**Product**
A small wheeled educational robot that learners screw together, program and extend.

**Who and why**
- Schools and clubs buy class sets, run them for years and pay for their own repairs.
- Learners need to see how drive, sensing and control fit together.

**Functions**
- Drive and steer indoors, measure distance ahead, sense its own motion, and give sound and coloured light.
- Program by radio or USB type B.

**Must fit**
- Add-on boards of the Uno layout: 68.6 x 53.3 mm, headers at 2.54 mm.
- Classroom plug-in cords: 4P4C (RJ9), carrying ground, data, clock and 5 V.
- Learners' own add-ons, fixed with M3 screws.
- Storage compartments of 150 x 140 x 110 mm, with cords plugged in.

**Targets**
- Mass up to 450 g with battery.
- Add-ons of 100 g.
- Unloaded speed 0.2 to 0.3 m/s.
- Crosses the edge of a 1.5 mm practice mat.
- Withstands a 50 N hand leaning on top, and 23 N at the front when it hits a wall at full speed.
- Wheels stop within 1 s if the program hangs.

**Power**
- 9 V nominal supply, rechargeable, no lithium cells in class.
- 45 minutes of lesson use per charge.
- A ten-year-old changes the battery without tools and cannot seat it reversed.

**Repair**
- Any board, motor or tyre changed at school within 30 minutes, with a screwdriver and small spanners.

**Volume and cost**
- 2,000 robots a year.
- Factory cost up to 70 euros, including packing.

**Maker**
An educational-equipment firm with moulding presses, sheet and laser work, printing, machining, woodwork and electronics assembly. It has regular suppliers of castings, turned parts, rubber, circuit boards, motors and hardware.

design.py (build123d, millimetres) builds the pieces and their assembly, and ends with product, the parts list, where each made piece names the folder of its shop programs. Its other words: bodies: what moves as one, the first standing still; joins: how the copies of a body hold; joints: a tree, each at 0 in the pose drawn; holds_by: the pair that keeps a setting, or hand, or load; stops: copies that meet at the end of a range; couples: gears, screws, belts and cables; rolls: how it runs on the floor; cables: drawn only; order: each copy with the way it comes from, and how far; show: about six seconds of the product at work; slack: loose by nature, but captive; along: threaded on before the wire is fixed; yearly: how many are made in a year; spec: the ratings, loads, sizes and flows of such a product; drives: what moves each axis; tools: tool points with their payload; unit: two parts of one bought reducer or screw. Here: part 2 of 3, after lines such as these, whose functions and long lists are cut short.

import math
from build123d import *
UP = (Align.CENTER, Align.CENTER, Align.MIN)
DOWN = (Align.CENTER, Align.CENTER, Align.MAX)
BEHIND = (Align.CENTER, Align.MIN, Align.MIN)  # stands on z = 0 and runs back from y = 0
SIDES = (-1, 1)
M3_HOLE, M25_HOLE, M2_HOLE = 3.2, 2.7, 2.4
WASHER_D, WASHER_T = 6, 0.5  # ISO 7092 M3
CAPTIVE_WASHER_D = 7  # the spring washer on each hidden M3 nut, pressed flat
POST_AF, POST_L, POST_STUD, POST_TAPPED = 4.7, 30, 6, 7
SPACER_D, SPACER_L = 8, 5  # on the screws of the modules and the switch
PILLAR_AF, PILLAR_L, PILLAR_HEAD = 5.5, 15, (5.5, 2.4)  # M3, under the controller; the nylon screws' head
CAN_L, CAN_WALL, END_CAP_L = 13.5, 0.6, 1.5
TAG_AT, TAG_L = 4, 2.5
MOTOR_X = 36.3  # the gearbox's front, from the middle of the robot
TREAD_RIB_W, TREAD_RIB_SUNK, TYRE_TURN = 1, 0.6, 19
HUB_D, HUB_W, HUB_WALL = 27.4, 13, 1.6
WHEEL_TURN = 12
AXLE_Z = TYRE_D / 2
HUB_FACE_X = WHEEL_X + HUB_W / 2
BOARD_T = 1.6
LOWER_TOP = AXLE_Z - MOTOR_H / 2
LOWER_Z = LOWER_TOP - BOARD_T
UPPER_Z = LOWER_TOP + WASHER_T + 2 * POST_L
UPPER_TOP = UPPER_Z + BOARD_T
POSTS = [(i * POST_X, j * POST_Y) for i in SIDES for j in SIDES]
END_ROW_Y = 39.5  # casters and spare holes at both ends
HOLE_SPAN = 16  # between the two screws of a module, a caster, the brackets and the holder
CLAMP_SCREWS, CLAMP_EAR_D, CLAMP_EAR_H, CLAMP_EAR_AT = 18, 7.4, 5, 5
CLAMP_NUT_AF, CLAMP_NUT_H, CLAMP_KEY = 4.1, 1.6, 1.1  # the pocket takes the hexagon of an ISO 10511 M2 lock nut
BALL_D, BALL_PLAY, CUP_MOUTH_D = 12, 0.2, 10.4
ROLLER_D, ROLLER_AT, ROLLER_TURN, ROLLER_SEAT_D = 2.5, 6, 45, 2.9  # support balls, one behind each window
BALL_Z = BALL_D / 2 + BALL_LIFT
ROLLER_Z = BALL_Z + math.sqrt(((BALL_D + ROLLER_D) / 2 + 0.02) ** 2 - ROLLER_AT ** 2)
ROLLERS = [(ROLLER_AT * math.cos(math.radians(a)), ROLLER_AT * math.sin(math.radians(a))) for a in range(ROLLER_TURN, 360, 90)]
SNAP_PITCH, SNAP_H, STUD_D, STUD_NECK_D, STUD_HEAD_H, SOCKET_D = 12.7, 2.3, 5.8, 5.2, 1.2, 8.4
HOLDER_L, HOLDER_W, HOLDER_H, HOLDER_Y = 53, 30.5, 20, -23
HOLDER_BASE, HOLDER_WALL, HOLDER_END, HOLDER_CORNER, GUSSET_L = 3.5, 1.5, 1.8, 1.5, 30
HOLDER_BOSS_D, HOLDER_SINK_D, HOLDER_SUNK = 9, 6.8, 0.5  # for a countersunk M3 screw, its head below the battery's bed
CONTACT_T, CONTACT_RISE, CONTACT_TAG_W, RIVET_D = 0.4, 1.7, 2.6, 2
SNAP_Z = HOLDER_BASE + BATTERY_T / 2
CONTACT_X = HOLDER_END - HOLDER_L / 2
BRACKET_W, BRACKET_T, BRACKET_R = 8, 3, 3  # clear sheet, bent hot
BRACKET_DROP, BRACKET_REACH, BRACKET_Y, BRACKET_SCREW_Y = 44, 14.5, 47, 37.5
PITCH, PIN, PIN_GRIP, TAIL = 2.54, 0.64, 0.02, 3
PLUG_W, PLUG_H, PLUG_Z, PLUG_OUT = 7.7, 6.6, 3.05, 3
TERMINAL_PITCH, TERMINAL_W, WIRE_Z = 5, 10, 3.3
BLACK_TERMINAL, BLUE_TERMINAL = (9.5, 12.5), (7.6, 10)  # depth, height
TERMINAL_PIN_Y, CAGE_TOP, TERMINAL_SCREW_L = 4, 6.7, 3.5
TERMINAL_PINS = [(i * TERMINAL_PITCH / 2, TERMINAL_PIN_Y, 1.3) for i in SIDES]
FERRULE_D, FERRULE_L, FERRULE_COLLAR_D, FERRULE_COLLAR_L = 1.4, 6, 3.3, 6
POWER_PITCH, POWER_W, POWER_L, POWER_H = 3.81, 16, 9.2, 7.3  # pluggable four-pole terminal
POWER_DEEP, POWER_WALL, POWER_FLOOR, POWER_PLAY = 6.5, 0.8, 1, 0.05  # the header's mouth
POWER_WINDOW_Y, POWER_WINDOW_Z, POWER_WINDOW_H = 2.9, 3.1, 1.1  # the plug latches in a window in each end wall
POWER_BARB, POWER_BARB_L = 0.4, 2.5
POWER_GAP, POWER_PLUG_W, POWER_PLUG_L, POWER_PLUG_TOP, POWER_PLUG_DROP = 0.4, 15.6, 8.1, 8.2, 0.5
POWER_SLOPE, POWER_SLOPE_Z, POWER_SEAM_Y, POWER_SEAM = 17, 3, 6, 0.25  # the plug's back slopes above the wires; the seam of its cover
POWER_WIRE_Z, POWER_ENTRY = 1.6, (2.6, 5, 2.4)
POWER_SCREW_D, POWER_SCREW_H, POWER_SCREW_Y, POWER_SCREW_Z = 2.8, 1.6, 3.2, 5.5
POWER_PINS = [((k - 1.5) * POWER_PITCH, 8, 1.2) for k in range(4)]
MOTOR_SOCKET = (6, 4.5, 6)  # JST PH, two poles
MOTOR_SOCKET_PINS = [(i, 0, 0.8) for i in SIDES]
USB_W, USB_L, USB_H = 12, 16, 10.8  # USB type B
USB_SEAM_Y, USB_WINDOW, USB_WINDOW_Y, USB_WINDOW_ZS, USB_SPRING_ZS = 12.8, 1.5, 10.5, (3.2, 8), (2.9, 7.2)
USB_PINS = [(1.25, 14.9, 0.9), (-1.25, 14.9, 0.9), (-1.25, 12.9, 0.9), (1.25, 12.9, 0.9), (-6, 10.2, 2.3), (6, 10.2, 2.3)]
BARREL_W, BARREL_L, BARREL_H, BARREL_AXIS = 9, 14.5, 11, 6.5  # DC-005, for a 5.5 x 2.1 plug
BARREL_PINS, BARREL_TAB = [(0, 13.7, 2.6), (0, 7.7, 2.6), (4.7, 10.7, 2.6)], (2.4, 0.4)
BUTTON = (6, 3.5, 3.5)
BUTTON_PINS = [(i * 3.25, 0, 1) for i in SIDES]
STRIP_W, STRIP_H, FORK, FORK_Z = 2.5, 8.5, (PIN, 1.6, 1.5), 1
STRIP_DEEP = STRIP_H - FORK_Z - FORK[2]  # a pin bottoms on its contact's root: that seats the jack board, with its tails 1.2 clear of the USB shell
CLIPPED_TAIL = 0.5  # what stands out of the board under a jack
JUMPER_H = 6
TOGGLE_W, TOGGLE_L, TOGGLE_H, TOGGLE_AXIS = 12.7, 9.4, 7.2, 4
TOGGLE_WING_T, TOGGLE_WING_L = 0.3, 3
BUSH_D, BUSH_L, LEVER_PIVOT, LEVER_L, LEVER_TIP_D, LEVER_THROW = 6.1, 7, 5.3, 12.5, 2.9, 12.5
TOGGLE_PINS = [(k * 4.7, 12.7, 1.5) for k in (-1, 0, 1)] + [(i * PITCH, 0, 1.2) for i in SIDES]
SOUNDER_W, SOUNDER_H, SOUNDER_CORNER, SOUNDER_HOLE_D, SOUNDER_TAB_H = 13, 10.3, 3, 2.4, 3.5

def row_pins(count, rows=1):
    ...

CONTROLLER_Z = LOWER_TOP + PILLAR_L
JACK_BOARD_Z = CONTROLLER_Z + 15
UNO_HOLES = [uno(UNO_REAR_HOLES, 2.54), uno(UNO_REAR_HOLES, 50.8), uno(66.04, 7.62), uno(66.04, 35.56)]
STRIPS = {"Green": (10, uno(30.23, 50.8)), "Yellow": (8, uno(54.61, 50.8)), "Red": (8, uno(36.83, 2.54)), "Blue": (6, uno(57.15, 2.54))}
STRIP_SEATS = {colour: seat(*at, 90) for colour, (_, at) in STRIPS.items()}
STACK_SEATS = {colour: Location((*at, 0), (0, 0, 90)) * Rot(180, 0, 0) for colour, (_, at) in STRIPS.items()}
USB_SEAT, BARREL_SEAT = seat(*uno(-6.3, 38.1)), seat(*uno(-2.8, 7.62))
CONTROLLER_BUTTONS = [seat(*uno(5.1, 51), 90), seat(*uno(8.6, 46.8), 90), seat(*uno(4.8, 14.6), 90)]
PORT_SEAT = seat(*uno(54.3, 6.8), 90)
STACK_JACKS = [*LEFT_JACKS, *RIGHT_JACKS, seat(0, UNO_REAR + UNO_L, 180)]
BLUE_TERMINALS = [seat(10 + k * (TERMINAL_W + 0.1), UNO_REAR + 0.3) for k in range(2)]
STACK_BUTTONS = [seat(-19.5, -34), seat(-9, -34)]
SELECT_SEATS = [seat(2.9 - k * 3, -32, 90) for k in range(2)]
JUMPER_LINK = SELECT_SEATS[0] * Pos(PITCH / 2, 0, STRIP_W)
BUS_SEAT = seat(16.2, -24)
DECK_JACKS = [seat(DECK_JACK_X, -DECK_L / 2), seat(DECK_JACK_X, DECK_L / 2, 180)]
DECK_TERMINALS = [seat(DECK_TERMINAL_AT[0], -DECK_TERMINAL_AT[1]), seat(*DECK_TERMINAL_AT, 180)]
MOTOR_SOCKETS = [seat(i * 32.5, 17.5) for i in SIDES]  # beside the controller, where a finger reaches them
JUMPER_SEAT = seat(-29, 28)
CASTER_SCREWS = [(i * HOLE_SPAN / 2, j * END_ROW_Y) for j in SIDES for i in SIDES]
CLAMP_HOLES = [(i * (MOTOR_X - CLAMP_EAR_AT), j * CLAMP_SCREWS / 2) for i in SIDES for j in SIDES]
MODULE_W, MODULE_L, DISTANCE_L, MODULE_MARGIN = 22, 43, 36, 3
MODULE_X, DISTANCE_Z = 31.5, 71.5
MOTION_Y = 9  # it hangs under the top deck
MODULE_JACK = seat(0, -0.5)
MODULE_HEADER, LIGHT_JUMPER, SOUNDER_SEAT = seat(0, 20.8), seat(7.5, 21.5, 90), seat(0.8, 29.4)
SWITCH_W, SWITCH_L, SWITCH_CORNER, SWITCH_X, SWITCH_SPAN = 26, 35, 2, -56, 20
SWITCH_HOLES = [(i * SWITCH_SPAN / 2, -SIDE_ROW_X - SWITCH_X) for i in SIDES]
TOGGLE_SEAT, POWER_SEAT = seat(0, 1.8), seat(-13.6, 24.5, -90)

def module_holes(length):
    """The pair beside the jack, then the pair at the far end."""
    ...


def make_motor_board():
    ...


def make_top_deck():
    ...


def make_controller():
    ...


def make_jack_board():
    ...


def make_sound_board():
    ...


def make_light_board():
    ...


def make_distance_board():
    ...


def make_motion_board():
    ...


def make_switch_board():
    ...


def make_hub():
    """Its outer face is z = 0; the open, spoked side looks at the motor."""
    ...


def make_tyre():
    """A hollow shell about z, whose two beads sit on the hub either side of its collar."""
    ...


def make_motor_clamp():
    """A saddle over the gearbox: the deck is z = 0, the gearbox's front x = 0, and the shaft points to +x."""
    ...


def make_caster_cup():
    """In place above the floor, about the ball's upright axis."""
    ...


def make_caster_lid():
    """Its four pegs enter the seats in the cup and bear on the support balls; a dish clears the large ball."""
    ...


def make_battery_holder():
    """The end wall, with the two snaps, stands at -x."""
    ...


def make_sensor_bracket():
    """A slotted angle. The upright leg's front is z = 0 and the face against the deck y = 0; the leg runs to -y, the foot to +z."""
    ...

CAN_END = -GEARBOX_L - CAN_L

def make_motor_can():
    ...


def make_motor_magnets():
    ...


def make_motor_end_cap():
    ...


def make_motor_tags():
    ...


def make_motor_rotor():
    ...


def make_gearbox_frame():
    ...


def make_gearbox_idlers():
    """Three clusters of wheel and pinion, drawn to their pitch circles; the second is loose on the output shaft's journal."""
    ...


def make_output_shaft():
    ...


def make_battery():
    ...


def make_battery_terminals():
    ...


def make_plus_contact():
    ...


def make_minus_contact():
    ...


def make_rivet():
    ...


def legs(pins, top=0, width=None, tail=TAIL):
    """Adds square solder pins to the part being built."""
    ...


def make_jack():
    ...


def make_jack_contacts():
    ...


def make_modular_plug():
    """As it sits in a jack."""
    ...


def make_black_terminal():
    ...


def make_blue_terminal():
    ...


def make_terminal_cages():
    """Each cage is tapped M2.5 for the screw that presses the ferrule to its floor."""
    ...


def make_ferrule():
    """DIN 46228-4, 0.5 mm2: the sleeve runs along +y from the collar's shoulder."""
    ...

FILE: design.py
def make_power_header():
    with BuildPart() as header:
        Box(POWER_W, POWER_L, POWER_H, align=BEHIND)
        chamfer(header.edges().filter_by(Axis.Y).group_by(Axis.Z)[-1], 0.2)
        with Locations((0, 0, POWER_FLOOR)):
            Box(POWER_W - 2 * POWER_WALL, POWER_DEEP, POWER_H - 2 * POWER_FLOOR, align=BEHIND, mode=Mode.SUBTRACT)
        with Locations((0, POWER_WINDOW_Y, POWER_WINDOW_Z)):
            Box(POWER_W, POWER_DEEP - POWER_WINDOW_Y, POWER_WINDOW_H, align=BEHIND, mode=Mode.SUBTRACT)
    return header.part


def make_power_header_pins():
    with BuildPart() as pins:
        legs(POWER_PINS)
    return pins.part


def make_power_plug():
    """As it sits in the header: its nose bottoms there, and a barb on each side stands in a window."""
    ridge = POWER_PLUG_L - (POWER_PLUG_TOP - POWER_SLOPE_Z) * math.tan(math.radians(POWER_SLOPE))
    side, catch = POWER_W / 2 - POWER_WALL - POWER_PLAY, POWER_WINDOW_Y + POWER_PLAY
    barb = [(side, catch), (side + POWER_BARB, catch + POWER_BARB / 2), (side + POWER_BARB, catch + 2 * POWER_BARB), (side, catch + POWER_BARB_L)]
    with BuildPart() as plug:
        with BuildSketch(Plane.YZ):
            Polygon((-POWER_PLUG_L, -POWER_PLUG_DROP), (-POWER_GAP, -POWER_PLUG_DROP), (-POWER_GAP, POWER_PLUG_TOP), (-ridge, POWER_PLUG_TOP), (-POWER_PLUG_L, POWER_SLOPE_Z), align=None)
        extrude(amount=POWER_PLUG_W / 2, both=True)
        with Locations(*[(i * POWER_PLUG_W / 2, -POWER_SEAM_Y, -POWER_PLUG_DROP) for i in SIDES]):
            Box(2 * POWER_SEAM, POWER_SEAM, POWER_PLUG_TOP + POWER_PLUG_DROP, align=UP, mode=Mode.SUBTRACT)
        with Locations((0, -POWER_GAP, POWER_FLOOR + POWER_PLAY)):  # nose
            Box(2 * side, POWER_GAP + POWER_DEEP, POWER_H - 2 * (POWER_FLOOR + POWER_PLAY), align=BEHIND)
        chamfer(plug.faces().sort_by(Axis.Y)[-1].edges(), 0.4)
        with BuildSketch(Plane.XY.offset(POWER_WINDOW_Z + POWER_PLAY)):
            Polygon(*barb, *[(-x, y) for x, y in reversed(barb)], align=None)
        extrude(amount=POWER_WINDOW_H - 2 * POWER_PLAY)
        with Locations(*[(x, -POWER_PLUG_L, POWER_WIRE_Z) for x, _, _ in POWER_PINS]):
            Box(*POWER_ENTRY, align=(Align.CENTER, Align.MIN, Align.CENTER), mode=Mode.SUBTRACT)
        with Locations(*[(x, -POWER_SCREW_Y, POWER_SCREW_Z) for x, _, _ in POWER_PINS]):  # wells, whose narrower mouths keep the screws captive
            Cylinder(POWER_SCREW_D / 2, POWER_SCREW_H, align=UP, mode=Mode.SUBTRACT)
            Cylinder(POWER_SCREW_D / 2 - 0.2, POWER_PLUG_TOP, align=UP, mode=Mode.SUBTRACT)
    return plug.part


def make_power_plug_screws():
    """The slotted heads of the plug's four captive screws"""
    with BuildPart() as screws:
        with Locations(*[(x, -POWER_SCREW_Y, POWER_SCREW_Z) for x, _, _ in POWER_PINS]):
            Cylinder(POWER_SCREW_D / 2, POWER_SCREW_H, align=UP)
            with Locations((0, 0, POWER_SCREW_H)):
                Box(0.5, POWER_SCREW_D + 1, 0.6, align=DOWN, mode=Mode.SUBTRACT)
    return screws.part


def make_motor_socket():
    w, d, h = MOTOR_SOCKET
    with BuildPart() as socket:
        Box(w, d, h, align=UP)
        with Locations((0, 0, h)):
            Box(w - 1.2, d - 1.2, h - 1.5, align=DOWN, mode=Mode.SUBTRACT)
            with Locations((0, -d / 2, 0)):
                Box(2, 2, h - 1.5, align=DOWN, mode=Mode.SUBTRACT)  # keyway
    return socket.part


def make_motor_socket_pins():
    with BuildPart() as pins:
        legs(MOTOR_SOCKET_PINS)
    return pins.part


def make_motor_plug():
    w, d, h = MOTOR_SOCKET
    with BuildPart() as plug:
        with Locations((0, 0, 1.5)):
            Box(w - 1.18, d - 1.18, h, align=UP)
            with Locations((0, 0.6 - d / 2, 0)):
                Box(1.8, 1.2, h, align=UP)  # key
        with Locations(*[(x, 0, h + 1.5) for x, _, _ in MOTOR_SOCKET_PINS]):
            Box(1.4, 1.6, 3, align=DOWN, mode=Mode.SUBTRACT)
    return plug.part


def make_usb_shell():
    with BuildPart() as shell:
        Box(USB_W, USB_L, USB_H, align=BEHIND)
        fillet(shell.edges().filter_by(Axis.Y), 0.5)
        with Locations((0, 0.4, 0.4)):
            Box(USB_W - 0.8, USB_L - 0.8, USB_H - 0.8, align=BEHIND, mode=Mode.SUBTRACT)
        extrude(usb_mouth(0.4), amount=-0.4, mode=Mode.SUBTRACT)
        with Locations(*[(i * USB_W / 2, USB_WINDOW_Y, z) for i in SIDES for z in USB_WINDOW_ZS]):  # the insert latches in these
            Box(1, USB_WINDOW, USB_WINDOW, mode=Mode.SUBTRACT)
        with Locations(*[(i * USB_W / 2, USB_SEAM_Y, 0) for i in SIDES]):  # the rear cover's seam
            Box(0.3, 0.3, USB_H, align=UP, mode=Mode.SUBTRACT)
        with Locations(*[(0, 0, z) for z in USB_SPRING_ZS]):  # slits beside the mouth's side springs
            Box(USB_W - 1.4, 0.4, 0.3, align=BEHIND, mode=Mode.SUBTRACT)
        legs(USB_PINS[:4])
        legs(USB_PINS[4:], top=2, width=0.7)
    return shell.part


def usb_mouth(wider=0):
    w, low, high = 4.25 + wider, 1.5 - wider, 9.3 + wider
    with BuildSketch(Plane.XZ) as mouth:
        Polygon((-w, low), (w, low), (w, high - 1.5), (w - 1.5, high), (1.5 - w, high), (-w, high - 1.5), align=None)
    return mouth.sketch


def make_usb_insert():
    with BuildPart() as insert:
        with Locations((0, 0.4, 0.4)):
            Box(USB_W - 0.8, USB_L - 0.8, USB_H - 0.8, align=BEHIND)
        extrude(usb_mouth(), amount=-9, mode=Mode.SUBTRACT)
        with Locations((0, 0.8, 3.8)):
            Box(5.6, 9, 3.2, align=BEHIND)  # tongue
    return insert.part


def make_barrel_socket():
    with BuildPart() as body:
        Box(BARREL_W, 3.5, BARREL_H, align=BEHIND)
        Box(BARREL_W, BARREL_L, BARREL_AXIS, align=BEHIND)
        with BuildSketch(Plane.XZ):
            with Locations((0, BARREL_AXIS)):
                Circle(BARREL_W / 2 - 0.4)
        extrude(amount=-BARREL_L)
        with BuildSketch(Plane.XZ):
            with Locations((0, BARREL_AXIS)):
                Circle(3.2)
        extrude(amount=-9.5, mode=Mode.SUBTRACT)
    return body.part


def make_barrel_contacts():
    with BuildPart() as contacts:
        with BuildSketch(Plane.XZ.offset(-9.5)):
            with Locations((0, BARREL_AXIS)):
                Circle(1)
        extrude(amount=8.5)
        with Locations(*[(x, y, -TAIL) for x, y, _ in BARREL_PINS[:2]]):
            Box(*BARREL_TAB, TAIL, align=UP)
        with Locations((*BARREL_PINS[2][:2], -TAIL)):  # the switch's tab comes down the side
            Box(*reversed(BARREL_TAB), 2 * TAIL, align=UP)
    return contacts.part


def make_button():
    with BuildPart() as button:
        Box(*BUTTON, align=UP)
        with Locations((0, 0, BUTTON[2] + 0.25)):
            Box(3, 1.4, 1.2, align=UP)
        with Locations((0, 0, BUTTON[2])):
            Box(3, 1.4, 0.25, align=UP)
    return button.part


def make_button_frame():
    w, d, h = BUTTON
    with BuildPart() as frame:
        with Locations((0, 0, h)):
            Box(w, d, 0.25, align=UP)
            Box(3.2, 1.6, 0.25, align=UP, mode=Mode.SUBTRACT)
        with Locations(*[(x, y, -TAIL) for x, y, _ in BUTTON_PINS]):
            Box(0.5, 0.7, TAIL + 1.5, align=UP)
    return frame.part


def socket_strip(count):
    with BuildPart() as strip:
        Box(count * PITCH, STRIP_W, STRIP_H, align=UP)
        with Locations(*[(x, y, STRIP_H) for x, y, _ in row_pins(count)]):
            Box(PIN - PIN_GRIP, PIN - PIN_GRIP, STRIP_H, align=DOWN, mode=Mode.SUBTRACT)
            Box(1.2, 1.2, 0.4, align=DOWN, mode=Mode.SUBTRACT)
        with Locations(*[(x, y, FORK_Z) for x, y, _ in row_pins(count)]):
            Box(*FORK, align=UP, mode=Mode.SUBTRACT)
    return strip.part


def socket_tails(count):
    with BuildPart() as tails:
        legs(row_pins(count), top=FORK_Z, width=PIN)
        with Locations(*[(x, y, FORK_Z) for x, y, _ in row_pins(count)]):  # the contacts' roots, caught in the housing
            Box(*FORK, align=UP)
    return tails.part


def header_bar(count, rows=1):
    with BuildPart() as bar:
        with BuildSketch():
            with GridLocations(PITCH, 1, count, 1):
                RectangleRounded(PITCH, rows * PITCH, 0.4)
            with Locations(*[pin[:2] for pin in row_pins(count, rows)]):
                Rectangle(PIN - PIN_GRIP, PIN - PIN_GRIP, mode=Mode.SUBTRACT)
        extrude(amount=STRIP_W)
    return bar.part


def header_pins(count, rows=1, top=8.5, tail=TAIL):
    with BuildPart() as pins:
        legs(row_pins(count, rows), top=top, width=PIN, tail=tail)
    return pins.part


def stack_pins(count):
    """Long pins from the jack board down to the floor of a socket strip."""
    return header_pins(count, top=JACK_BOARD_Z - CONTROLLER_Z - BOARD_T - STRIP_H + STRIP_DEEP, tail=BOARD_T + CLIPPED_TAIL)


def make_jumper():
    with BuildPart() as jumper:
        with BuildSketch():
            RectangleRounded(2 * PITCH - 0.1, STRIP_W, 0.3)
            with Locations(*[pin[:2] for pin in row_pins(2)]):
                Rectangle(PIN - PIN_GRIP, PIN - PIN_GRIP, mode=Mode.SUBTRACT)
        extrude(amount=JUMPER_H)
        with Locations((0, 0, JUMPER_H)):
            Box(PITCH + 1.4, 1.5, 1, align=DOWN, mode=Mode.SUBTRACT)
    return jumper.part


def make_sounder():
    with BuildPart() as sounder:
        with BuildSketch() as plan:
            Rectangle(SOUNDER_W, SOUNDER_W)
            chamfer(plan.vertices().group_by(Axis.Y)[-1].sort_by(Axis.X)[0], SOUNDER_CORNER)
        extrude(amount=SOUNDER_H)
        chamfer(sounder.faces().sort_by(Axis.Z)[-1].edges(), 0.2)
        with Locations((0, 0, SOUNDER_H)):
            Hole(SOUNDER_HOLE_D / 2, 3)
        with Locations(*[(i * SOUNDER_W / 2, 0, SOUNDER_TAB_H) for i in SIDES]):  # the tabs come out here
            Box(3, 2, 0.3, align=DOWN, mode=Mode.SUBTRACT)
    return sounder.part


def make_sounder_tabs():
    with BuildPart() as tabs:
        for i in SIDES:
            with Locations((i * (SOUNDER_W / 2 + 0.15), 0)):
                Box(0.3, 2, SOUNDER_TAB_H, align=UP)
            with Locations((i * (SOUNDER_W / 2 - 0.75), 0, SOUNDER_TAB_H)):
                Box(1.5, 2, 0.3, align=DOWN)
            with Locations((i * (SOUNDER_W / 2 + 0.5), 0)):
                Box(1, 2, 0.3, align=UP)
    return tabs.part


def make_toggle_case():
    with BuildPart() as case:
        with Locations((0, 0.5, 0)):
            Box(TOGGLE_W, TOGGLE_L - 0.5, TOGGLE_H, align=BEHIND)
        chamfer(case.faces().sort_by(Axis.Y)[-1].edges(), 0.4)
    return case.part


def make_toggle_bush():
    """The front plate with its bush and support pins."""
    mouth = (BUSH_L - LEVER_PIVOT) * math.tan(math.radians(LEVER_THROW)) + 1.2 / math.cos(math.radians(LEVER_THROW))
    with BuildPart() as bush:
        Box(TOGGLE_W, 0.5, TOGGLE_H, align=BEHIND)
        with Locations(*[(i * (TOGGLE_W + TOGGLE_WING_T) / 2, 0) for i in SIDES]):  # the plate is folded round the case's ends
            Box(TOGGLE_WING_T, TOGGLE_WING_L, TOGGLE_H, align=BEHIND)
        with BuildSketch(Plane.XY.offset(TOGGLE_AXIS)):
            Polygon((0, 0), (BUSH_D / 2, 0), (BUSH_D / 2, 0.4 - BUSH_L), (BUSH_D / 2 - 0.4, -BUSH_L), (mouth, -BUSH_L), (mouth, 0.2 - BUSH_L),
                    (2.05, 0.7 - BUSH_L), (2.05, 2.05 - LEVER_PIVOT), (0, 2.05 - LEVER_PIVOT), align=None)
        revolve(axis=Axis((0, 0, TOGGLE_AXIS), (0, 1, 0)))
        legs(TOGGLE_PINS[3:], top=0)
        legs(TOGGLE_PINS[:3], top=TOGGLE_AXIS)
        with Locations(*[(x, TOGGLE_L, TOGGLE_AXIS - 0.8) for x, _, _ in TOGGLE_PINS[:3]]):
            Box(0.9, TOGGLE_PINS[0][1] - TOGGLE_L, 0.8, align=BEHIND)
    return bush.part


def make_toggle_lever():
    """About its pivot, pointing to -y."""
    with BuildPart() as lever:
        with BuildSketch():
            with BuildLine():
                ThreePointArc((0, 2), (2, 0), (1.2, -1.6))
                Polyline((1.2, -1.6), (1.2, -3), (LEVER_TIP_D / 2, -LEVER_L))
                RadiusArc((LEVER_TIP_D / 2, -LEVER_L), (0, -LEVER_L - 1), 1.6)
                Line((0, -LEVER_L - 1), (0, 2))
            make_face()
        revolve(axis=Axis.Y)
    return lever.part


# ================================================================ fasteners

def cheese_screw(d, length, head_d, head_h):
    """ISO 1207, slotted."""
    with BuildPart() as screw:
        Cylinder(head_d / 2, head_h, align=UP)
        fillet(screw.edges().group_by(Axis.Z)[-1], 0.3 * head_h)
        Cylinder(d / 2, length, align=DOWN)
        chamfer(screw.edges().group_by(Axis.Z)[0], 0.1 * d)
        with Locations((0, 0, head_h)):
            Box(head_d + 1, 0.27 * d, 0.45 * head_h, align=DOWN, mode=Mode.SUBTRACT)
    return screw.part


def cross_screw(d, length, head_d, head_h, point=0):
    """Pan head with a cross recess."""
    with BuildPart() as screw:
        Cylinder(head_d / 2, head_h, align=UP)
        fillet(screw.edges().group_by(Axis.Z)[-1], 0.55 * head_h)
        Cylinder(d / 2, length - point, align=DOWN)
        if point:
            with Locations((0, 0, point - length)):
                Cone(0.2, d / 2, point, align=DOWN)
        with Locations((0, 0, head_h)):
            for turn in (0, 90):
                Box(0.55 * head_d, 0.5, 0.6 * head_h, rotation=(0, 0, turn), align=DOWN, mode=Mode.SUBTRACT)
    return screw.part


def hexagon(af, height):
    with BuildPart() as body:
        Cylinder(0.6 * af, height, align=UP)
        chamfer(body.edges().filter_by(GeomType.CIRCLE), 0.1 * af)
        with BuildSketch():
            RegularPolygon(af / 2, 6, major_radius=False)
        extrude(amount=height, mode=Mode.INTERSECT)
    return body.part


def nut(d, af, height):
    """ISO 4032."""
    blank = hexagon(af, height)
    with BuildPart() as body:
        add(blank)
        Cylinder(d / 2, height, align=UP, mode=Mode.SUBTRACT)
    return body.part


def sleeve(outside, bore, height):
    with BuildPart() as body:
        Cylinder(outside / 2, height, align=UP)
        Cylinder(bore / 2, height, align=UP, mode=Mode.SUBTRACT)
    return body.part


def make_post_screw():
    return cheese_screw(3, 6, 5.5, 2)


def make_module_screw():
    return cheese_screw(3, 12, 5.5, 2)


def make_distance_screw():
    return cheese_screw(3, 14, 5.5, 2)


def make_motion_screw():
    """It stands up through its nut on the top deck, as a stud for add-ons."""
    return cheese_screw(2.5, 14, 4.5, 1.8)


def make_terminal_screw():
    return cheese_screw(2.5, TERMINAL_SCREW_L, 3.6, 1.9)


def make_pillar_screw():
    return cross_screw(3, 8, *PILLAR_HEAD)


def make_clamp_screw():
    return cross_screw(2, 8, 4, 1.6)


def make_caster_screw():
    return cross_screw(2, 10, 3.8, 1.66, point=1.6)


def make_m3_nut():
    return nut(3, 5.5, 2.4)


def make_combi_nut():
    washer, body = sleeve(CAPTIVE_WASHER_D, M3_HOLE, WASHER_T), make_m3_nut()
    with BuildPart() as combi:
        add(washer)
        with Locations((0, 0, WASHER_T)):
            add(body)
    return combi.part


def make_motion_nut():
    return nut(2.5, 5, 2)


def make_clamp_nut():
    """ISO 10511 M2: a hexagon, and a crown round the nylon ring."""
    blank = hexagon(4, CLAMP_NUT_H)
    with BuildPart() as body:
        add(blank)
        with Locations((0, 0, CLAMP_NUT_H)):
            Cone(1.9, 1.6, 0.6, align=UP)
        Hole(1)
    return body.part


def make_washer():
    return sleeve(WASHER_D, M3_HOLE, WASHER_T)


def make_spacer():
    return sleeve(SPACER_D, M3_HOLE, SPACER_L)


def make_pillar():
    return nut(3, PILLAR_AF, PILLAR_L)


def make_post():
    blank = hexagon(POST_AF, POST_L)
    with BuildPart() as post:
        add(blank)
        Cylinder(1.5, POST_STUD, align=DOWN)
        chamfer(post.edges().group_by(Axis.Z)[0], 0.3)
        with Locations((0, 0, POST_L)):
            Hole(1.5, POST_TAPPED)
    return post.part


def make_holder_screw():
    """M3 x 8, countersunk, with a cross recess."""
    with BuildPart() as screw:
        Cylinder(2.75, 0.4, align=DOWN)
        with Locations((0, 0, -0.4)):
            Cone(1.5, 2.75, 1.25, align=DOWN)
        Cylinder(1.5, 8, align=DOWN)
        for turn in (0, 90):
            Box(3, 0.5, 1, rotation=(0, 0, turn), align=DOWN, mode=Mode.SUBTRACT)
    return screw.part


def make_caster_ball():
    with BuildPart() as ball:
        Sphere(BALL_D / 2)
    return ball.part


def make_support_ball():
    with BuildPart() as ball:
        Sphere(ROLLER_D / 2)
    return ball.part


# ================================================================ where the groups stand

FLIP = Rot(180, 0, 0)
LOWER, UPPER = Pos(0, 0, LOWER_Z), Pos(0, 0, UPPER_Z)
CONTROLLER, JACK_BOARD = Pos(0, 0, CONTROLLER_Z), Pos(0, 0, JACK_BOARD_Z)
HANDS = [Rot(0, 0, 180), Rot(0, 0, 0)]  # left, right
MOTORS = [hand * Location(Plane((MOTOR_X, 0, AXLE_Z), x_dir=(0, 1, 0), z_dir=(1, 0, 0))) for hand in HANDS]
SHAFTS = [motor * Rot(0, 0, 90 - WHEEL_TURN) for motor in MOTORS]
HUBS = [shaft * Pos(0, 0, HUB_FACE_X - MOTOR_X) * Rot(0, 180, 0) for shaft in SHAFTS]
CASTERS = [Pos(0, j * END_ROW_Y, 0) for j in SIDES]
SOUND, LIGHT = (Pos(i * MODULE_X, 0, UPPER_TOP + SPACER_L) for i in SIDES)
DISTANCE = Location(Plane((0, BRACKET_Y + SPACER_L, DISTANCE_Z), x_dir=(1, 0, 0), z_dir=(0, 1, 0)))
MOTION = Pos(0, MOTION_Y, UPPER_Z - SPACER_L) * FLIP
SWITCH = Location(Plane((SWITCH_X, SWITCH_SPAN / 2, UPPER_Z - SPACER_L), x_dir=(0, 1, 0), z_dir=(0, 0, -1)))
HOLDER = Pos(0, HOLDER_Y, UPPER_TOP)
CONTACTS = [HOLDER * Location(Plane((CONTACT_X, i * SNAP_PITCH / 2, SNAP_Z), x_dir=(0, 1, 0), z_dir=(1, 0, 0))) for i in (1, -1)]  # plus, minus
BATTERY = HOLDER * Location(Plane((CONTACT_X + CONTACT_RISE + SNAP_H, 0, SNAP_Z), x_dir=(0, 1, 0), z_dir=(-1, 0, 0)))
LEVER = SWITCH * TOGGLE_SEAT * Pos(0, -LEVER_PIVOT, TOGGLE_AXIS)

# Jacks: 1, 2 motor board; 3 to 7 left row, 8 to 11 right row and 12 front of the jack board; 13 sound, 14 light, 15 distance, 16 motion.
JACKS = [LOWER * s for s in DECK_JACKS] + [JACK_BOARD * s for s in STACK_JACKS] + [m * MODULE_JACK for m in (SOUND, LIGHT, DISTANCE, MOTION)]
PLUGGED = (1, 2, 3, 4, 5, 6, 13, 14, 15, 16)
TERMINALS = [LOWER * s for s in DECK_TERMINALS] + [JACK_BOARD * s for s in BLUE_TERMINALS]
FERRULES = [TERMINALS[t] * Pos(x, 0, WIRE_Z) for t in (0, 1, 3) for x, _, _ in TERMINAL_PINS]
BUTTONS = [CONTROLLER * s for s in CONTROLLER_BUTTONS] + [JACK_BOARD * s for s in STACK_BUTTONS]

# The modules' screw holes, each at the underside of its board: 1, 2 sound; 3, 4 light; 5, 6 distance; 7, 8 switch; 9, 10 motion.
MOUNTS = ([m * Pos(*h) for m, length in ((SOUND, MODULE_L), (LIGHT, MODULE_L), (DISTANCE, DISTANCE_L)) for h in module_holes(length)[2:]]
          + [SWITCH * Pos(*h) for h in SWITCH_HOLES] + [MOTION * Pos(*h) for h in module_holes(MODULE_L)[:2]])
BRACKETS = [Location(Plane((i * HOLE_SPAN / 2, BRACKET_Y, UPPER_Z), x_dir=(1, 0, 0), z_dir=(0, -1, 0))) for i in SIDES]
BRACKET_SCREWS = [Pos(i * HOLE_SPAN / 2, BRACKET_SCREW_Y, UPPER_TOP) for i in SIDES]
HOLDER_SCREWS = [HOLDER * Pos(i * HOLE_SPAN / 2, 0, 0) for i in SIDES]
BEYOND_DECK, ON_WASHER = Pos(0, 0, -SPACER_L - BOARD_T) * FLIP, Pos(0, 0, WASHER_T)
# Nuts with captive washers: those of the posts; then 1, 2 sound; 3, 4 light; 5, 6 distance; 7, 8 battery holder; 9, 10 brackets.
POST_NUT_SEATS = [Pos(x, y, LOWER_Z) * FLIP for x, y in POSTS]
SPRUNG_NUT_SEATS = ([m * BEYOND_DECK for m in MOUNTS[:4]] + [m * Pos(0, 0, -SPACER_L - BRACKET_T) * FLIP for m in MOUNTS[4:6]]
                    + [s * Pos(0, 0, -BOARD_T) * FLIP for s in HOLDER_SCREWS] + [s * Pos(0, 0, -BOARD_T - BRACKET_T) * FLIP for s in BRACKET_SCREWS])

if __name__ == "__main__":
    post, washer, combi_nut, spacer, pillar = make_post(), make_washer(), make_combi_nut(), make_spacer(), make_pillar()
    post_screw, module_screw, motion_screw, terminal_screw = make_post_screw(), make_module_screw(), make_motion_screw(), make_terminal_screw()
    pillar_screw, clamp_screw, caster_screw, holder_screw = make_pillar_screw(), make_clamp_screw(), make_caster_screw(), make_holder_screw()
    distance_screw, m3_nut, motion_nut, clamp_nut = make_distance_screw(), make_m3_nut(), make_motion_nut(), make_clamp_nut()
    can, magnets, end_cap, tags, rotor = make_motor_can(), make_motor_magnets(), make_motor_end_cap(), make_motor_tags(), make_motor_rotor()
    gearbox, idlers, shaft = make_gearbox_frame(), make_gearbox_idlers(), make_output_shaft()
    clamp, hub, tyre, bracket = make_motor_clamp(), make_hub(), make_tyre(), make_sensor_bracket()
    cup, lid, ball, roller, rivet = make_caster_cup(), make_caster_lid(), make_caster_ball(), make_support_ball(), make_rivet()
    jack, jack_contacts, plug, ferrule = make_jack(), make_jack_contacts(), make_modular_plug(), make_ferrule()
    black, blue, cages = make_black_terminal(), make_blue_terminal(), make_terminal_cages()
    motor_socket, motor_socket_pins, motor_plug = make_motor_socket(), make_motor_socket_pins(), make_motor_plug()
    button, button_frame = make_button(), make_button_frame()
    bar = {count: header_bar(count) for count in (2, 3, 4, 6, 8, 10)}
    pins = {count: header_pins(count) for count in (2, 3, 4)}
    long_pins = {count: stack_pins(count) for count in (6, 8, 10)}
    jumpers = [LOWER * JUMPER_SEAT, LIGHT * LIGHT_JUMPER]

    assembly = Compound(children=[
        LOWER * make_motor_board(),  # Motor board-1
        UPPER * make_top_deck(),  # Top deck-1
        CONTROLLER * make_controller(),  # Controller-1
        JACK_BOARD * make_jack_board(),  # Jack board-1
        SOUND * make_sound_board(),  # Sound board-1
        LIGHT * make_light_board(),  # Light board-1
        DISTANCE * make_distance_board(),  # Distance board-1
        MOTION * make_motion_board(),  # Motion board-1
        SWITCH * make_switch_board(),  # Switch board-1

        *[m * can for m in MOTORS],  # Motor can
        *[m * magnets for m in MOTORS],  # Motor magnets
        *[m * end_cap for m in MOTORS],  # Motor end cap
        *[m * tags for m in MOTORS],  # Motor tags
        *[m * rotor for m in MOTORS],  # Motor rotor
        *[m * gearbox for m in MOTORS],  # Gearbox frame
        *[m * idlers for m in MOTORS],  # Gearbox idlers
        *[s * shaft for s in SHAFTS],  # Output shaft
        *[hand * Pos(MOTOR_X, 0, LOWER_TOP) * clamp for hand in HANDS],  # Motor clamp
        *[Pos(x, y, LOWER_Z) * FLIP * clamp_screw for x, y in CLAMP_HOLES],  # Clamp screw
        *[Pos(x, y, LOWER_TOP + CLAMP_EAR_H - CLAMP_NUT_H) * clamp_nut for x, y in CLAMP_HOLES],  # Clamp nut
        *[h * hub for h in HUBS],  # Hub
        *[h * Pos(0, 0, HUB_W / 2) * Rot(0, 0, TYRE_TURN) * tyre for h in HUBS],  # Tyre

        *[c * cup for c in CASTERS],  # Caster cup
        *[c * lid for c in CASTERS],  # Caster lid
        *[c * Pos(0, 0, BALL_Z) * ball for c in CASTERS],  # Caster ball

        *[c * Pos(x, y, ROLLER_Z) * roller for c in CASTERS for x, y in ROLLERS],  # Support ball
        *[Pos(x, y, LOWER_TOP) * caster_screw for x, y in CASTER_SCREWS],  # Caster screw

        *[Pos(x, y, LOWER_TOP + WASHER_T + k * POST_L) * Rot(0, 0, 20 * k) * post for k in range(2) for x, y in POSTS],  # Post
        *[Pos(x, y, UPPER_TOP + WASHER_T) * Rot(0, 0, -35) * post_screw for x, y in POSTS],  # Post screw
        *[Pos(x, y, z) * washer for z in (LOWER_TOP, UPPER_TOP) for x, y in POSTS],  # Post washer
        *[s * combi_nut for s in POST_NUT_SEATS],  # Post nut
        *[Pos(x, y, LOWER_TOP) * Rot(0, 0, 15) * pillar for x, y in UNO_HOLES],  # Pillar
        *[Pos(x, y, LOWER_Z) * FLIP * pillar_screw for x, y in UNO_HOLES],  # Pillar screw
        *[Pos(x, y, CONTROLLER_Z + BOARD_T) * pillar_screw for x, y in UNO_HOLES],  # Pillar screw

        *[m * Pos(0, 0, -SPACER_L) * spacer for m in MOUNTS],  # Spacer
        *[m * Pos(0, 0, BOARD_T) * Rot(0, 0, -40) * module_screw for m in MOUNTS[:4] + MOUNTS[6:8]],  # Module screw
        *[s * Rot(0, 0, -40) * module_screw for s in BRACKET_SCREWS],  # Module screw
        *[m * Pos(0, 0, BOARD_T) * Rot(0, 0, -40) * distance_screw for m in MOUNTS[4:6]],  # Distance screw
        *[m * Pos(0, 0, BOARD_T) * motion_screw for m in MOUNTS[8:]],  # Motion screw
        *[m * BEYOND_DECK * washer for m in MOUNTS[6:]],  # Module washer
        *[s * combi_nut for s in SPRUNG_NUT_SEATS],  # Module nut
        *[m * BEYOND_DECK * ON_WASHER * m3_nut for m in MOUNTS[6:8]],  # Switch nut
        *[m * BEYOND_DECK * ON_WASHER * motion_nut for m in MOUNTS[8:]],  # Motion nut
        *[b * bracket for b in BRACKETS],  # Sensor bracket

        HOLDER * make_battery_holder(),  # Battery holder-1
        *[s * Pos(0, 0, HOLDER_BASE - HOLDER_SUNK - 0.25) * holder_screw for s in HOLDER_SCREWS],  # Holder screw
        CONTACTS[0] * make_plus_contact(),  # Plus contact-1
        CONTACTS[1] * make_minus_contact(),  # Minus contact-1
        *[c * Pos(0, 0, CONTACT_T) * rivet for c in CONTACTS],  # Rivet
        BATTERY * make_battery(),  # Battery-1
        BATTERY * make_battery_terminals(),  # Battery terminals-1

        *[j * jack for j in JACKS],  # Jack
        *[j * jack_contacts for j in JACKS],  # Jack contacts
        *[JACKS[n - 1] * plug for n in PLUGGED],  # Modular plug
        *[t * black for t in TERMINALS[:2]],  # Black terminal
        *[t * cages for t in TERMINALS[:2]],  # Black terminal cages
        *[t * blue for t in TERMINALS[2:]],  # Blue terminal
        *[t * cages for t in TERMINALS[2:]],  # Blue terminal cages
        *[t * Pos(x, y, WIRE_Z + FERRULE_D / 2 + TERMINAL_SCREW_L) * Rot(0, 0, 30) * terminal_screw for t in TERMINALS for x, y, _ in TERMINAL_PINS],  # Terminal screw
        *[f * ferrule for f in FERRULES[:1] + FERRULES[2:]],  # White ferrule
        FERRULES[1] * ferrule,  # Orange ferrule-1
        *[LOWER * s * motor_socket for s in MOTOR_SOCKETS],  # Motor socket
        *[LOWER * s * motor_socket_pins for s in MOTOR_SOCKETS],  # Motor socket pins
        *[LOWER * s * motor_plug for s in MOTOR_SOCKETS],  # Motor plug
        *[j * bar[2] for j in jumpers],  # Two-pin header
        *[j * pins[2] for j in jumpers],  # Two-pin header pins

        CONTROLLER * USB_SEAT * make_usb_shell(),  # USB shell-1
        CONTROLLER * USB_SEAT * make_usb_insert(),  # USB insert-1
        CONTROLLER * BARREL_SEAT * make_barrel_socket(),  # Barrel socket-1
        CONTROLLER * BARREL_SEAT * make_barrel_contacts(),  # Barrel contacts-1
        *[b * button for b in BUTTONS],  # Button
        *[b * button_frame for b in BUTTONS],  # Button frame
        CONTROLLER * STRIP_SEATS["Green"] * socket_strip(10),  # Green strip-1
        CONTROLLER * STRIP_SEATS["Green"] * socket_tails(10),  # Green strip tails-1
        CONTROLLER * STRIP_SEATS["Yellow"] * socket_strip(8),  # Yellow strip-1
        CONTROLLER * STRIP_SEATS["Yellow"] * socket_tails(8),  # Yellow strip tails-1
        CONTROLLER * STRIP_SEATS["Red"] * socket_strip(8),  # Red strip-1
        CONTROLLER * STRIP_SEATS["Red"] * socket_tails(8),  # Red strip tails-1
        CONTROLLER * STRIP_SEATS["Blue"] * socket_strip(6),  # Blue strip-1
        CONTROLLER * STRIP_SEATS["Blue"] * socket_tails(6),  # Blue strip tails-1
        CONTROLLER * PORT_SEAT * header_bar(4, 2),  # Port header-1
        CONTROLLER * PORT_SEAT * header_pins(4, 2),  # Port header pins-1

        JACK_BOARD * STACK_SEATS["Green"] * bar[10],  # Ten-pin stack header-1
        JACK_BOARD * STACK_SEATS["Green"] * long_pins[10],  # Ten-pin stack header pins-1
        *[JACK_BOARD * STACK_SEATS[colour] * bar[8] for colour in ("Yellow", "Red")],  # Eight-pin stack header
        *[JACK_BOARD * STACK_SEATS[colour] * long_pins[8] for colour in ("Yellow", "Red")],  # Eight-pin stack header pins
        JACK_BOARD * STACK_SEATS["Blue"] * bar[6],  # Six-pin stack header-1
        JACK_BOARD * STACK_SEATS["Blue"] * long_pins[6],  # Six-pin stack header pins-1
        *[JACK_BOARD * s * bar[3] for s in SELECT_SEATS],  # Three-pin header
        *[JACK_BOARD * s * pins[3] for s in SELECT_SEATS],  # Three-pin header pins
        JACK_BOARD * JUMPER_LINK * make_jumper(),  # Jumper-1
        JACK_BOARD * BUS_SEAT * bar[4],  # Bus header-1
        JACK_BOARD * BUS_SEAT * pins[4],  # Bus header pins-1

        SOUND * MODULE_HEADER * bar[4],  # Yellow header-1
        SOUND * MODULE_HEADER * pins[4],  # Yellow header pins-1
        SOUND * SOUNDER_SEAT * make_sounder(),  # Sounder-1
        SOUND * SOUNDER_SEAT * make_sounder_tabs(),  # Sounder tabs-1
        LIGHT * MODULE_HEADER * bar[4],  # White header-1
        LIGHT * MODULE_HEADER * pins[4],  # White header pins-1
        SWITCH * TOGGLE_SEAT * make_toggle_case(),  # Toggle case-1
        SWITCH * TOGGLE_SEAT * make_toggle_bush(),  # Toggle bush-1
        LEVER * Rot(0, 0, LEVER_THROW) * make_toggle_lever(),  # Toggle lever-1
        SWITCH * POWER_SEAT * make_power_header(),  # Power header-1
        SWITCH * POWER_SEAT * make_power_header_pins(),  # Power header pins-1
        SWITCH * POWER_SEAT * make_power_plug(),  # Power plug-1
        SWITCH * POWER_SEAT * make_power_plug_screws(),  # Power plug screws-1
    ])


# ================================================================ cables

CORD_T, WIRE_D, MOTOR_WIRE_D = 2.5, 1.7, 1  # a flat cord is 5 x 2.5


def spot(place, x=0, y=0, z=0):
    return (place * Pos(x, y, z)).position


def run(points, d, finish):
    """A cable on the frame through those points, heading from each toward the next."""
    points = [Vector(p) for p in points]
    ways = [(b - p).normalized() + (p - a).normalized() for a, p, b in zip(points, points[1:], points[2:])]
    ways = [points[1] - points[0], *ways, points[-1] - points[-2]]
    digits = lambda v: [round(c, 2) for c in v]
    return {"d": d, "finish": finish, "through": [["frame", digits(p), digits(w.normalized())] for p, w in zip(points, ways)]}


def flat_cord(first, last, way):
    """A flat four-core cord from pin to like pin of two jacks; way: (point, direction of the width)."""
    def entry(number):
        jack, z = JACKS[number - 1], PLUG_Z + PLUG_H / 2
        return [(spot(jack, 0, y, z), spot(jack, 1) - spot(jack)) for y in (0, -PLUG_OUT - 1)]
    start, end = entry(first), entry(last)
    stations = [*start, *[(Vector(p), Vector(a).normalized()) for p, a in way], *reversed(end)]
    return [run([p + a * (i * 0.48 * CORD_T) for p, a in stations], CORD_T, "white plastic") for i in SIDES]


def wire(start, way, end, colour):
    """A power wire; each end is a place whose -y points out along the wire."""
    lead = lambda place: [spot(place), spot(place, 0, -4, 0)]
    return run([*lead(start), *way, *reversed(lead(end))], WIRE_D, f"{colour} plastic")


FERRULE_MOUTHS = [f * Pos(0, -2.5, 0) for f in FERRULES]  # rear terminal, front terminal, blue terminal
POWER_POLES = [SWITCH * POWER_SEAT * Pos(x, 3 - POWER_PLUG_L, POWER_WIRE_Z) for x, _, _ in POWER_PINS]
LEAD_Z = UPPER_TOP + 1
RED_TAG = Location((CONTACT_X + 0.3, HOLDER_Y + SNAP_PITCH / 2 - 0.5, LEAD_Z), (0, 0, -70))
BLACK_TAG = Location((CONTACT_X + 0.3, HOLDER_Y - SNAP_PITCH / 2, LEAD_Z), (0, 0, 60))

CORDS = [
    *flat_cord(13, 4, [((-31.5, -19, 92), (1, 0, -0.6)), ((-30.7, -33.5, 91), (0.5, 0, -1)), ((-30.5, -44, 86), (0.6, 0.6, -0.6)), ((-31, -49, 78.5), (0.6, 0.8, 0)),
                       ((-32.5, -46, 70.5), (0.5, 0.6, 0.6)), ((-35.5, -38, 65.5), (0.2, 0.3, 1)), ((-38, -29, 63), (0, 0, 1)), ((-41, -17, 60.5), (0, 0, 1)),
                       ((-44.5, -4, 59), (0, 0, 1)), ((-41.5, 6, 56.5), (0.5, -0.4, 0.8))]),
    *flat_cord(15, 6, [((-1, 57.5, 82), (0.9, 0.3, 0.1)), ((-5.5, 54.5, 86), (0.3, 0.9, 0.2)), ((-13, 51, 84.5), (-0.3, 0.9, 0.2)), ((-22, 48.5, 77), (-0.5, 0.7, 0.5)),
                       ((-31.5, 41.5, 68), (-0.6, 0.2, 0.8)), ((-37.5, 29, 60.5), (-0.2, 0, 1)), ((-45.5, 19, 55.5), (0, 0, 1)), ((-50, 7, 52.5), (0, 0, 1)),
                       ((-48.5, -4, 52), (0, 0, 1)), ((-42, -12, 53), (-0.2, -0.5, 0.8))]),
    *flat_cord(16, 5, [((0, 24, 64), (1, 0, 0)), ((-2.5, 33, 62.5), (0.8, 0.3, 0.5)), ((-10, 38.5, 57), (0, 0.3, 1)), ((-21, 38, 52.5), (0, 0, 1)), ((-31, 33, 48.5), (0, 0, 1)),
                       ((-37, 24, 46), (0, 0, 1)), ((-42, 14, 47), (0, 0, 1)), ((-44, 5, 50), (0, 0, 1)), ((-40.5, -1, 53), (-0.2, -0.5, 0.8))]),
    *flat_cord(2, 3, [((26.5, 54.5, 28), (-1, 0, 0)), ((23.5, 54.5, 36), (-1, 0, -0.3)), ((19, 47, 41.5), (-0.7, 0.3, -0.7)), ((12, 38.5, 43.5), (0, 0, -1)), ((2, 37, 44), (0, 1, 0)),
                      ((-8, 37, 43), (0, 0, 1)), ((-25, 39, 37), (-0.3, 0, 1)), ((-34.5, 33, 33.5), (0.2, -0.2, 1)), ((-41, 24.5, 35), (0.7, -0.5, 0.5)), ((-47, 23, 43), (0, -1, 0)),
                      ((-43, 22, 52), (0, -1, 0))]),
    *flat_cord(14, 1, [((34.5, -11, 91.5), (1, 0.3, 0)), ((42, -16, 90), (0.4, 1, 0)), ((51, -17.5, 85.5), (0, 1, 0)), ((56, -17.5, 78), (0, 1, 0)), ((51, -19, 70), (-0.6, 0.6, 0.4)),
                       ((39, -25, 64), (0.1, -0.7, 0.7)), ((32, -33, 60.5), (0.9, -0.5, 0)), ((28.5, -41.5, 55), (1, -0.1, 0)), ((27.5, -50, 45), (1, 0, 0)), ((26.5, -55.5, 35), (1, 0, 0)),
                       ((26.5, -55, 27), (1, 0, 0))]),
]
WIRES = [
    wire(RED_TAG, [(-30.5, -28, 79.8), (-32.4, -42, 80.8), (-33.6, -46, 79.8), (-34.8, -47.6, 76.8), (-36, -46, 73.8), (-37.8, -42.5, 72.6), (-41.5, -37.5, 72), (-48, -34, 70.5), (-50, -28, 69.5), (-47.5, -23, 68.5), (-41, -20.5, 69.5)], POWER_POLES[3], "#d8224c"),
    wire(BLACK_TAG, [(-19, -38, 79.6), (-21, -44.5, 79.8), (-25, -47.2, 76.5), (-31, -42.5, 74), (-40, -38, 69.5), (-47, -35, 68), (-48.5, -28, 66.5), (-43.5, -23.5, 67), (-36, -19.5, 67)], POWER_POLES[2], "black"),
    wire(POWER_POLES[0], [(-28, -22, 68), (-35, -28, 69.5), (-40, -33.5, 66.5), (-41.3, -37.5, 60), (-41.6, -38.6, 53), (-44.5, -38.4, 46.5), (-48.4, -33.5, 39.5), (-48, -26, 32.5), (-42, -24.5, 27), (-38, -31, 23), (-37.5, -42, 20.5), (-36, -51, 19.8), (-30.5, -53, 19.8)], FERRULE_MOUTHS[0], "#f5cf10"),
    wire(POWER_POLES[1], [(-33, -22, 66.8), (-41, -24, 65.6), (-45, -21.5, 58), (-40, -21, 45.5), (-37.5, -28.5, 32), (-37.5, -40, 26.5), (-35, -49, 23), (-29, -54.5, 21.5), (-24, -53, 20)], FERRULE_MOUTHS[1], "black"),
    wire(FERRULE_MOUTHS[3], [(-25, 53, 23), (-19.5, 49, 31), (-17.5, 44.5, 47), (-17, 41, 58), (-16, 29, 62), (-16, 0, 61.5), (-20, -25, 62), (-25.5, -35, 61), (-20, -41.5, 56), (-6, -45, 51), (6, -48.5, 50.7), (14.5, -48, 51.4)], FERRULE_MOUTHS[4], "red"),
    wire(FERRULE_MOUTHS[2], [(-19.5, 53, 22.5), (-15, 48.5, 29), (-15, 44, 47), (-14.5, 41, 59), (-13.5, 29, 63), (-15, 0, 63.6), (-22.5, -24, 62.5), (-28, -34, 59.5), (-26, -40.5, 54), (-17, -44, 50.4), (-4, -47.5, 48.8), (10, -50.5, 49.5), (19.5, -49, 50.5)], FERRULE_MOUTHS[5], "black"),
]
# The motors' leads go forward under the controller and out to the sockets. These are the right motor's: 1 from its front tag, -1 from its rear
MOTOR_WAYS = {1: [(8.3, 5.2, 21.9), (8, 9, 23), (13, 12.8, 24.5), (23, 15.5, 26.5), (29.5, 17.3, 27)],
              -1: [(7.3, -2.8, 21.9), (5.8, 4, 22.5), (6.8, 10, 23.5), (12.5, 14.3, 24.8), (23, 17, 27.3), (31, 17.5, 28.3)]}
MOTOR_WIRES = [
    run([spot(motor, i * j * TAG_AT, 0, CAN_END - END_CAP_L - TAG_L + 0.5), *[(i * x, y, z) for x, y, z in way],
         *[spot(LOWER * socket, -i * j, 0, MOTOR_SOCKET[2] + rise) for rise in (1.5, 0)]], MOTOR_WIRE_D, "black plastic" if i == j else "red plastic")
    for i, motor, socket in zip(SIDES, MOTORS, MOTOR_SOCKETS) for j, way in MOTOR_WAYS.items()]


# ================================================================ product

def copies(piece, *numbers):
    return [f"{piece}-{n}" for n in numbers]


def span(piece, first, last):
    return copies(piece, *range(first, last + 1))


def made(folder, material, finish):
    return {"folder": folder, "material": material, "finish": finish}


def unit(name, parts):
    """The parts of one bought unit: piece -> (material, finish, grams)."""
    return {piece: {"bought": name, "material": material, "finish": finish, "grams": grams} for piece, (material, finish, grams) in parts.items()}


def header(piece, name, colour, count):
    return unit(name, {piece: ("PBT", f"{colour} plastic", 0.03 * count), f"{piece} pins": ("brass", "tin", 0.04 * count)})


def thread(male, d, pitch, start, end, at=(0, 0)):
    return {"male": male, "d": d, "pitch": pitch, "from": [*at, start], "to": [*at, end]}


def terminal(piece, height, colour, grams):
    parts = unit(f"terminal block, 2 poles, pcb 5.00 mm, {height} high, 10 A", {piece: ("PA66", f"{colour} plastic", grams), f"{piece} cages": ("brass", "tin", 0.9)})
    parts[f"{piece} cages"]["threads"] = [thread(False, 2.5, 0.45, CAGE_TOP, WIRE_Z + FERRULE_D / 2 + 0.5, pin[:2]) for pin in TERMINAL_PINS]
    return parts


def bought(name, material, finish, grams, *threads):
    return {"bought": name, "material": material, "finish": finish, "grams": grams, **({"threads": list(threads)} if threads else {})}


def put(names, way=None, travel=20):
    names = [names] if isinstance(names, str) else names
    return {"put": names, **({"from": list(way), "travel": travel} if way else {})}


ABOVE, BELOW, LEFT, FRONT, REAR = (0, 0, 1), (0, 0, -1), (-1, 0, 0), (0, 1, 0), (0, -1, 0)


def jacks(*numbers):
    return [(f"Jack-{n}", f"Jack contacts-{n}") for n in numbers]


def pairs(piece, metal, *numbers):
    return [(f"{piece}-{n}", f"{metal}-{n}") for n in numbers]


def headers(piece, *numbers):
    return pairs(piece, f"{piece} pins", *numbers)


# What is soldered to each board: (housing, the part that takes the solder).
SOLDERED = {
    "Motor board-1": jacks(1, 2) + pairs("Black terminal", "Black terminal cages", 1, 2) + headers("Motor socket", 1, 2) + headers("Two-pin header", 1),
    "Controller-1": pairs("USB insert", "USB shell", 1) + pairs("Barrel socket", "Barrel contacts", 1) + pairs("Button", "Button frame", 1, 2, 3)
    + [(f"{colour} strip-1", f"{colour} strip tails-1") for colour in STRIPS] + headers("Port header", 1),
    "Jack board-1": jacks(*range(3, 13)) + pairs("Blue terminal", "Blue terminal cages", 1, 2) + pairs("Button", "Button frame", 4, 5)
    + headers("Three-pin header", 1, 2) + headers("Bus header", 1),
    "Sound board-1": jacks(13) + headers("Yellow header", 1) + pairs("Sounder", "Sounder tabs", 1),
    "Light board-1": jacks(14) + headers("White header", 1) + headers("Two-pin header", 2),
    "Distance board-1": jacks(15),
    "Motion board-1": jacks(16),
    "Switch board-1": headers("Power header", 1),
}
STACK_HEADERS = headers("Ten-pin stack header", 1) + headers("Eight-pin stack header", 1, 2) + headers("Six-pin stack header", 1)
MOTOR_PARTS = ("Motor can", "Motor magnets", "Motor end cap", "Motor tags", "Motor rotor", "Gearbox frame", "Gearbox idlers", "Output shaft")
FERRULE_NAMES = ["White ferrule-1", "Orange ferrule-1", *span("White ferrule", 2, 5)]
WHEELS = (("left", 1, -1), ("right", 2, 1))


def populated(board, way, *more, first=()):
    return {"group": board[:-2].lower(), "steps": [put(board), *first, *[put(list(parts), way) for parts in SOLDERED[board]], *more]}


def plugs(way, *jack_numbers):
    return put(copies("Modular plug", *[PLUGGED.index(n) + 1 for n in jack_numbers]), way)


def caster_steps(n):
    return [put([f"Caster cup-{n}", f"Caster lid-{n}", f"Caster ball-{n}", *span("Support ball", 4 * n - 3, 4 * n)], BELOW), put(span("Caster screw", 2 * n - 1, 2 * n), ABOVE)]


def drive_steps(side, n, i):
    return [put([f"{part}-{n}" for part in MOTOR_PARTS], ABOVE), put(f"Motor clamp-{n}", ABOVE), put(span("Clamp nut", 2 * n - 1, 2 * n), ABOVE),
            put(span("Clamp screw", 2 * n - 1, 2 * n), BELOW), put(f"Motor plug-{n}", ABOVE),
            {"group": f"{side} wheel", "steps": [put(f"Hub-{n}"), put(f"Tyre-{n}", (i, 0, 0))]}, put(f"@{side} wheel", (i, 0, 0))]


def module_steps(board, way, first, screws, *far_side):
    """Two spacers, the board, two screws through it, and the washers or nuts from the far side."""
    back = tuple(-c for c in way)
    return [put(span("Spacer", first, first + 1), way), put(f"@{board}", way), put(screws, way), *[put(pair, back, 8) for pair in far_side]]


product = {
    "name": "Two-deck wheeled educational robot",
    "yearly": 2000,
    "pieces": {
        "Motor board": made("motor_board", "FR4", "#8c1020 plastic"),
        "Top deck": made("top_deck", "FR4", "#8c1020 plastic"),
        "Controller": made("controller", "FR4", "black plastic"),
        "Jack board": made("jack_board", "FR4", "black plastic"),
        "Sound board": made("sound_board", "FR4", "black plastic"),
        "Light board": made("light_board", "FR4", "black plastic"),
        "Distance board": made("distance_board", "FR4", "black plastic"),
        "Motion board": made("motion_board", "FR4", "black plastic"),
        "Switch board": made("switch_board", "FR4", "black plastic"),
        "Hub": made("hub", "ABS", "white plastic"),
        "Tyre": made("tyre", "rubber NR", "black rubber"),
        "Sensor bracket": made("sensor_bracket", "PET", "clear"),

        **unit("N20 gear motor 6 V 120 rpm with 100:1 spur gearbox, 0.36 A at stall", {
            "Motor can": ("steel", "zinc steel", 2.2), "Motor magnets": ("ferrite", "dark grey paint", 1.1), "Motor end cap": ("PA66", "black plastic", 0.3),
            "Motor tags": ("brass", "tin", 0.025), "Motor rotor": ("steel", "copper", 2), "Gearbox frame": ("brass", "brass", 2.5),
            "Gearbox idlers": ("steel", "steel", 0.7), "Output shaft": ("steel", "steel", 0.9)}),
        "Motor clamp": bought("plastic mounting bracket for a 12 x 10 micro gearbox, two M2 holes 18 apart", "ABS", "black plastic", 1.2),
        **unit("9 V battery 6F22 NiMH, 8.4 V, 0.27 Ah", {"Battery": ("steel", "black paint", 44), "Battery terminals": ("steel", "nickel plated", 1)}),
        **unit("battery holder for one 6F22 block, open, with riveted snaps and two leads", {
            "Battery holder": ("ABS", "black plastic", 4.7), "Plus contact": ("brass", "nickel plated", 0.5), "Minus contact": ("brass", "nickel plated", 0.4),
            "Rivet": ("brass", "nickel plated", 0.15)}),
        **unit("mini ball caster for N20 chassis, 12 mm steel ball in a plastic cup, two screws 16 apart", {
            "Caster cup": ("acetal (POM)", "white plastic", 1.2), "Caster lid": ("acetal (POM)", "white plastic", 0.7),
            "Caster ball": ("steel", "chrome", 7.1), "Support ball": ("steel", "chrome", 0.06)}),

        "Post": bought("male-female hexagon standoff M3 x 30 + 6, 4.7 across flats, brass", "brass", "brass", 4.8,
                         thread(True, 3, 0.5, 0, -POST_STUD), thread(False, 3, 0.5, POST_L, POST_L - POST_TAPPED)),
        "Post screw": bought("slotted cheese head screw M3 x 6, brass", "brass", "brass", 0.7, thread(True, 3, 0.5, 0, -6)),
        "Module screw": bought("slotted cheese head screw M3 x 12, brass", "brass", "brass", 1, thread(True, 3, 0.5, 0, -12)),
        "Distance screw": bought("slotted cheese head screw M3 x 14, brass", "brass", "brass", 1.1, thread(True, 3, 0.5, 0, -14)),
        "Motion screw": bought("slotted cheese head screw M2.5 x 14, brass", "brass", "brass", 0.7, thread(True, 2.5, 0.45, 0, -14)),
        "Pillar screw": bought("nylon pan head screw M3 x 8", "PA66", "#e6e2d8 plastic", 0.12, thread(True, 3, 0.5, 0, -8)),
        "Clamp screw": {"bought": "ISO7045 M2x8"},
        "Caster screw": {"bought": "TAPPING 2x10"},
        "Holder screw": bought("cross-recessed countersunk screw M3 x 8, steel", "steel", "zinc steel", 0.55, thread(True, 3, 0.5, -1.65, -8)),
        **dict.fromkeys(("Post nut", "Module nut"), bought("combi nut M3 with a captive spring washer, steel, brass plated", "steel", "brass", 0.45,
                                                           thread(False, 3, 0.5, WASHER_T, WASHER_T + 2.4))),
        "Switch nut": {"bought": "ISO4032 M3", "finish": "brass"},
        "Motion nut": {"bought": "ISO4032 M2.5", "finish": "brass"},
        "Clamp nut": {"bought": "ISO10511 M2"},
        "Post washer": bought("small washer 3.2 x 6 x 0.5, brass", "brass", "brass", 0.09),
        "Module washer": bought("small washer 3.2 x 6 x 0.5, brass", "brass", "brass", 0.09),
        "Spacer": bought("round spacer M3 x 5, bore 3.2, outside 8, nylon", "PA66", "black plastic", 0.24),
        "Pillar": bought("hexagon tapped spacer M3 x 15, 5.5 across flats, nylon", "PA66", "#e6e2d8 plastic", 0.35, thread(False, 3, 0.5, 0, PILLAR_L)),

        **unit("modular jack 4P4C (RJ9), right angle, 1.5 A", {"Jack": ("PBT", "black plastic", 1.9), "Jack contacts": ("phosphor bronze", "gold", 0.05)}),
        "Modular plug": bought("modular plug 4P4C (RJ9), crimped on its cord", "PC", "clear", 0.8),
        **terminal("Black terminal", BLACK_TERMINAL[1], "black", 0.9),
        **terminal("Blue terminal", BLUE_TERMINAL[1], "#1470c8", 0.5),
        # The terminal screws come captive in their blocks, and are listed apart because they are tightened after wiring
        "Terminal screw": bought("slotted terminal screw M2.5 x 3.5, steel", "steel", "zinc steel", 0.25, thread(True, 2.5, 0.45, 0, -TERMINAL_SCREW_L)),
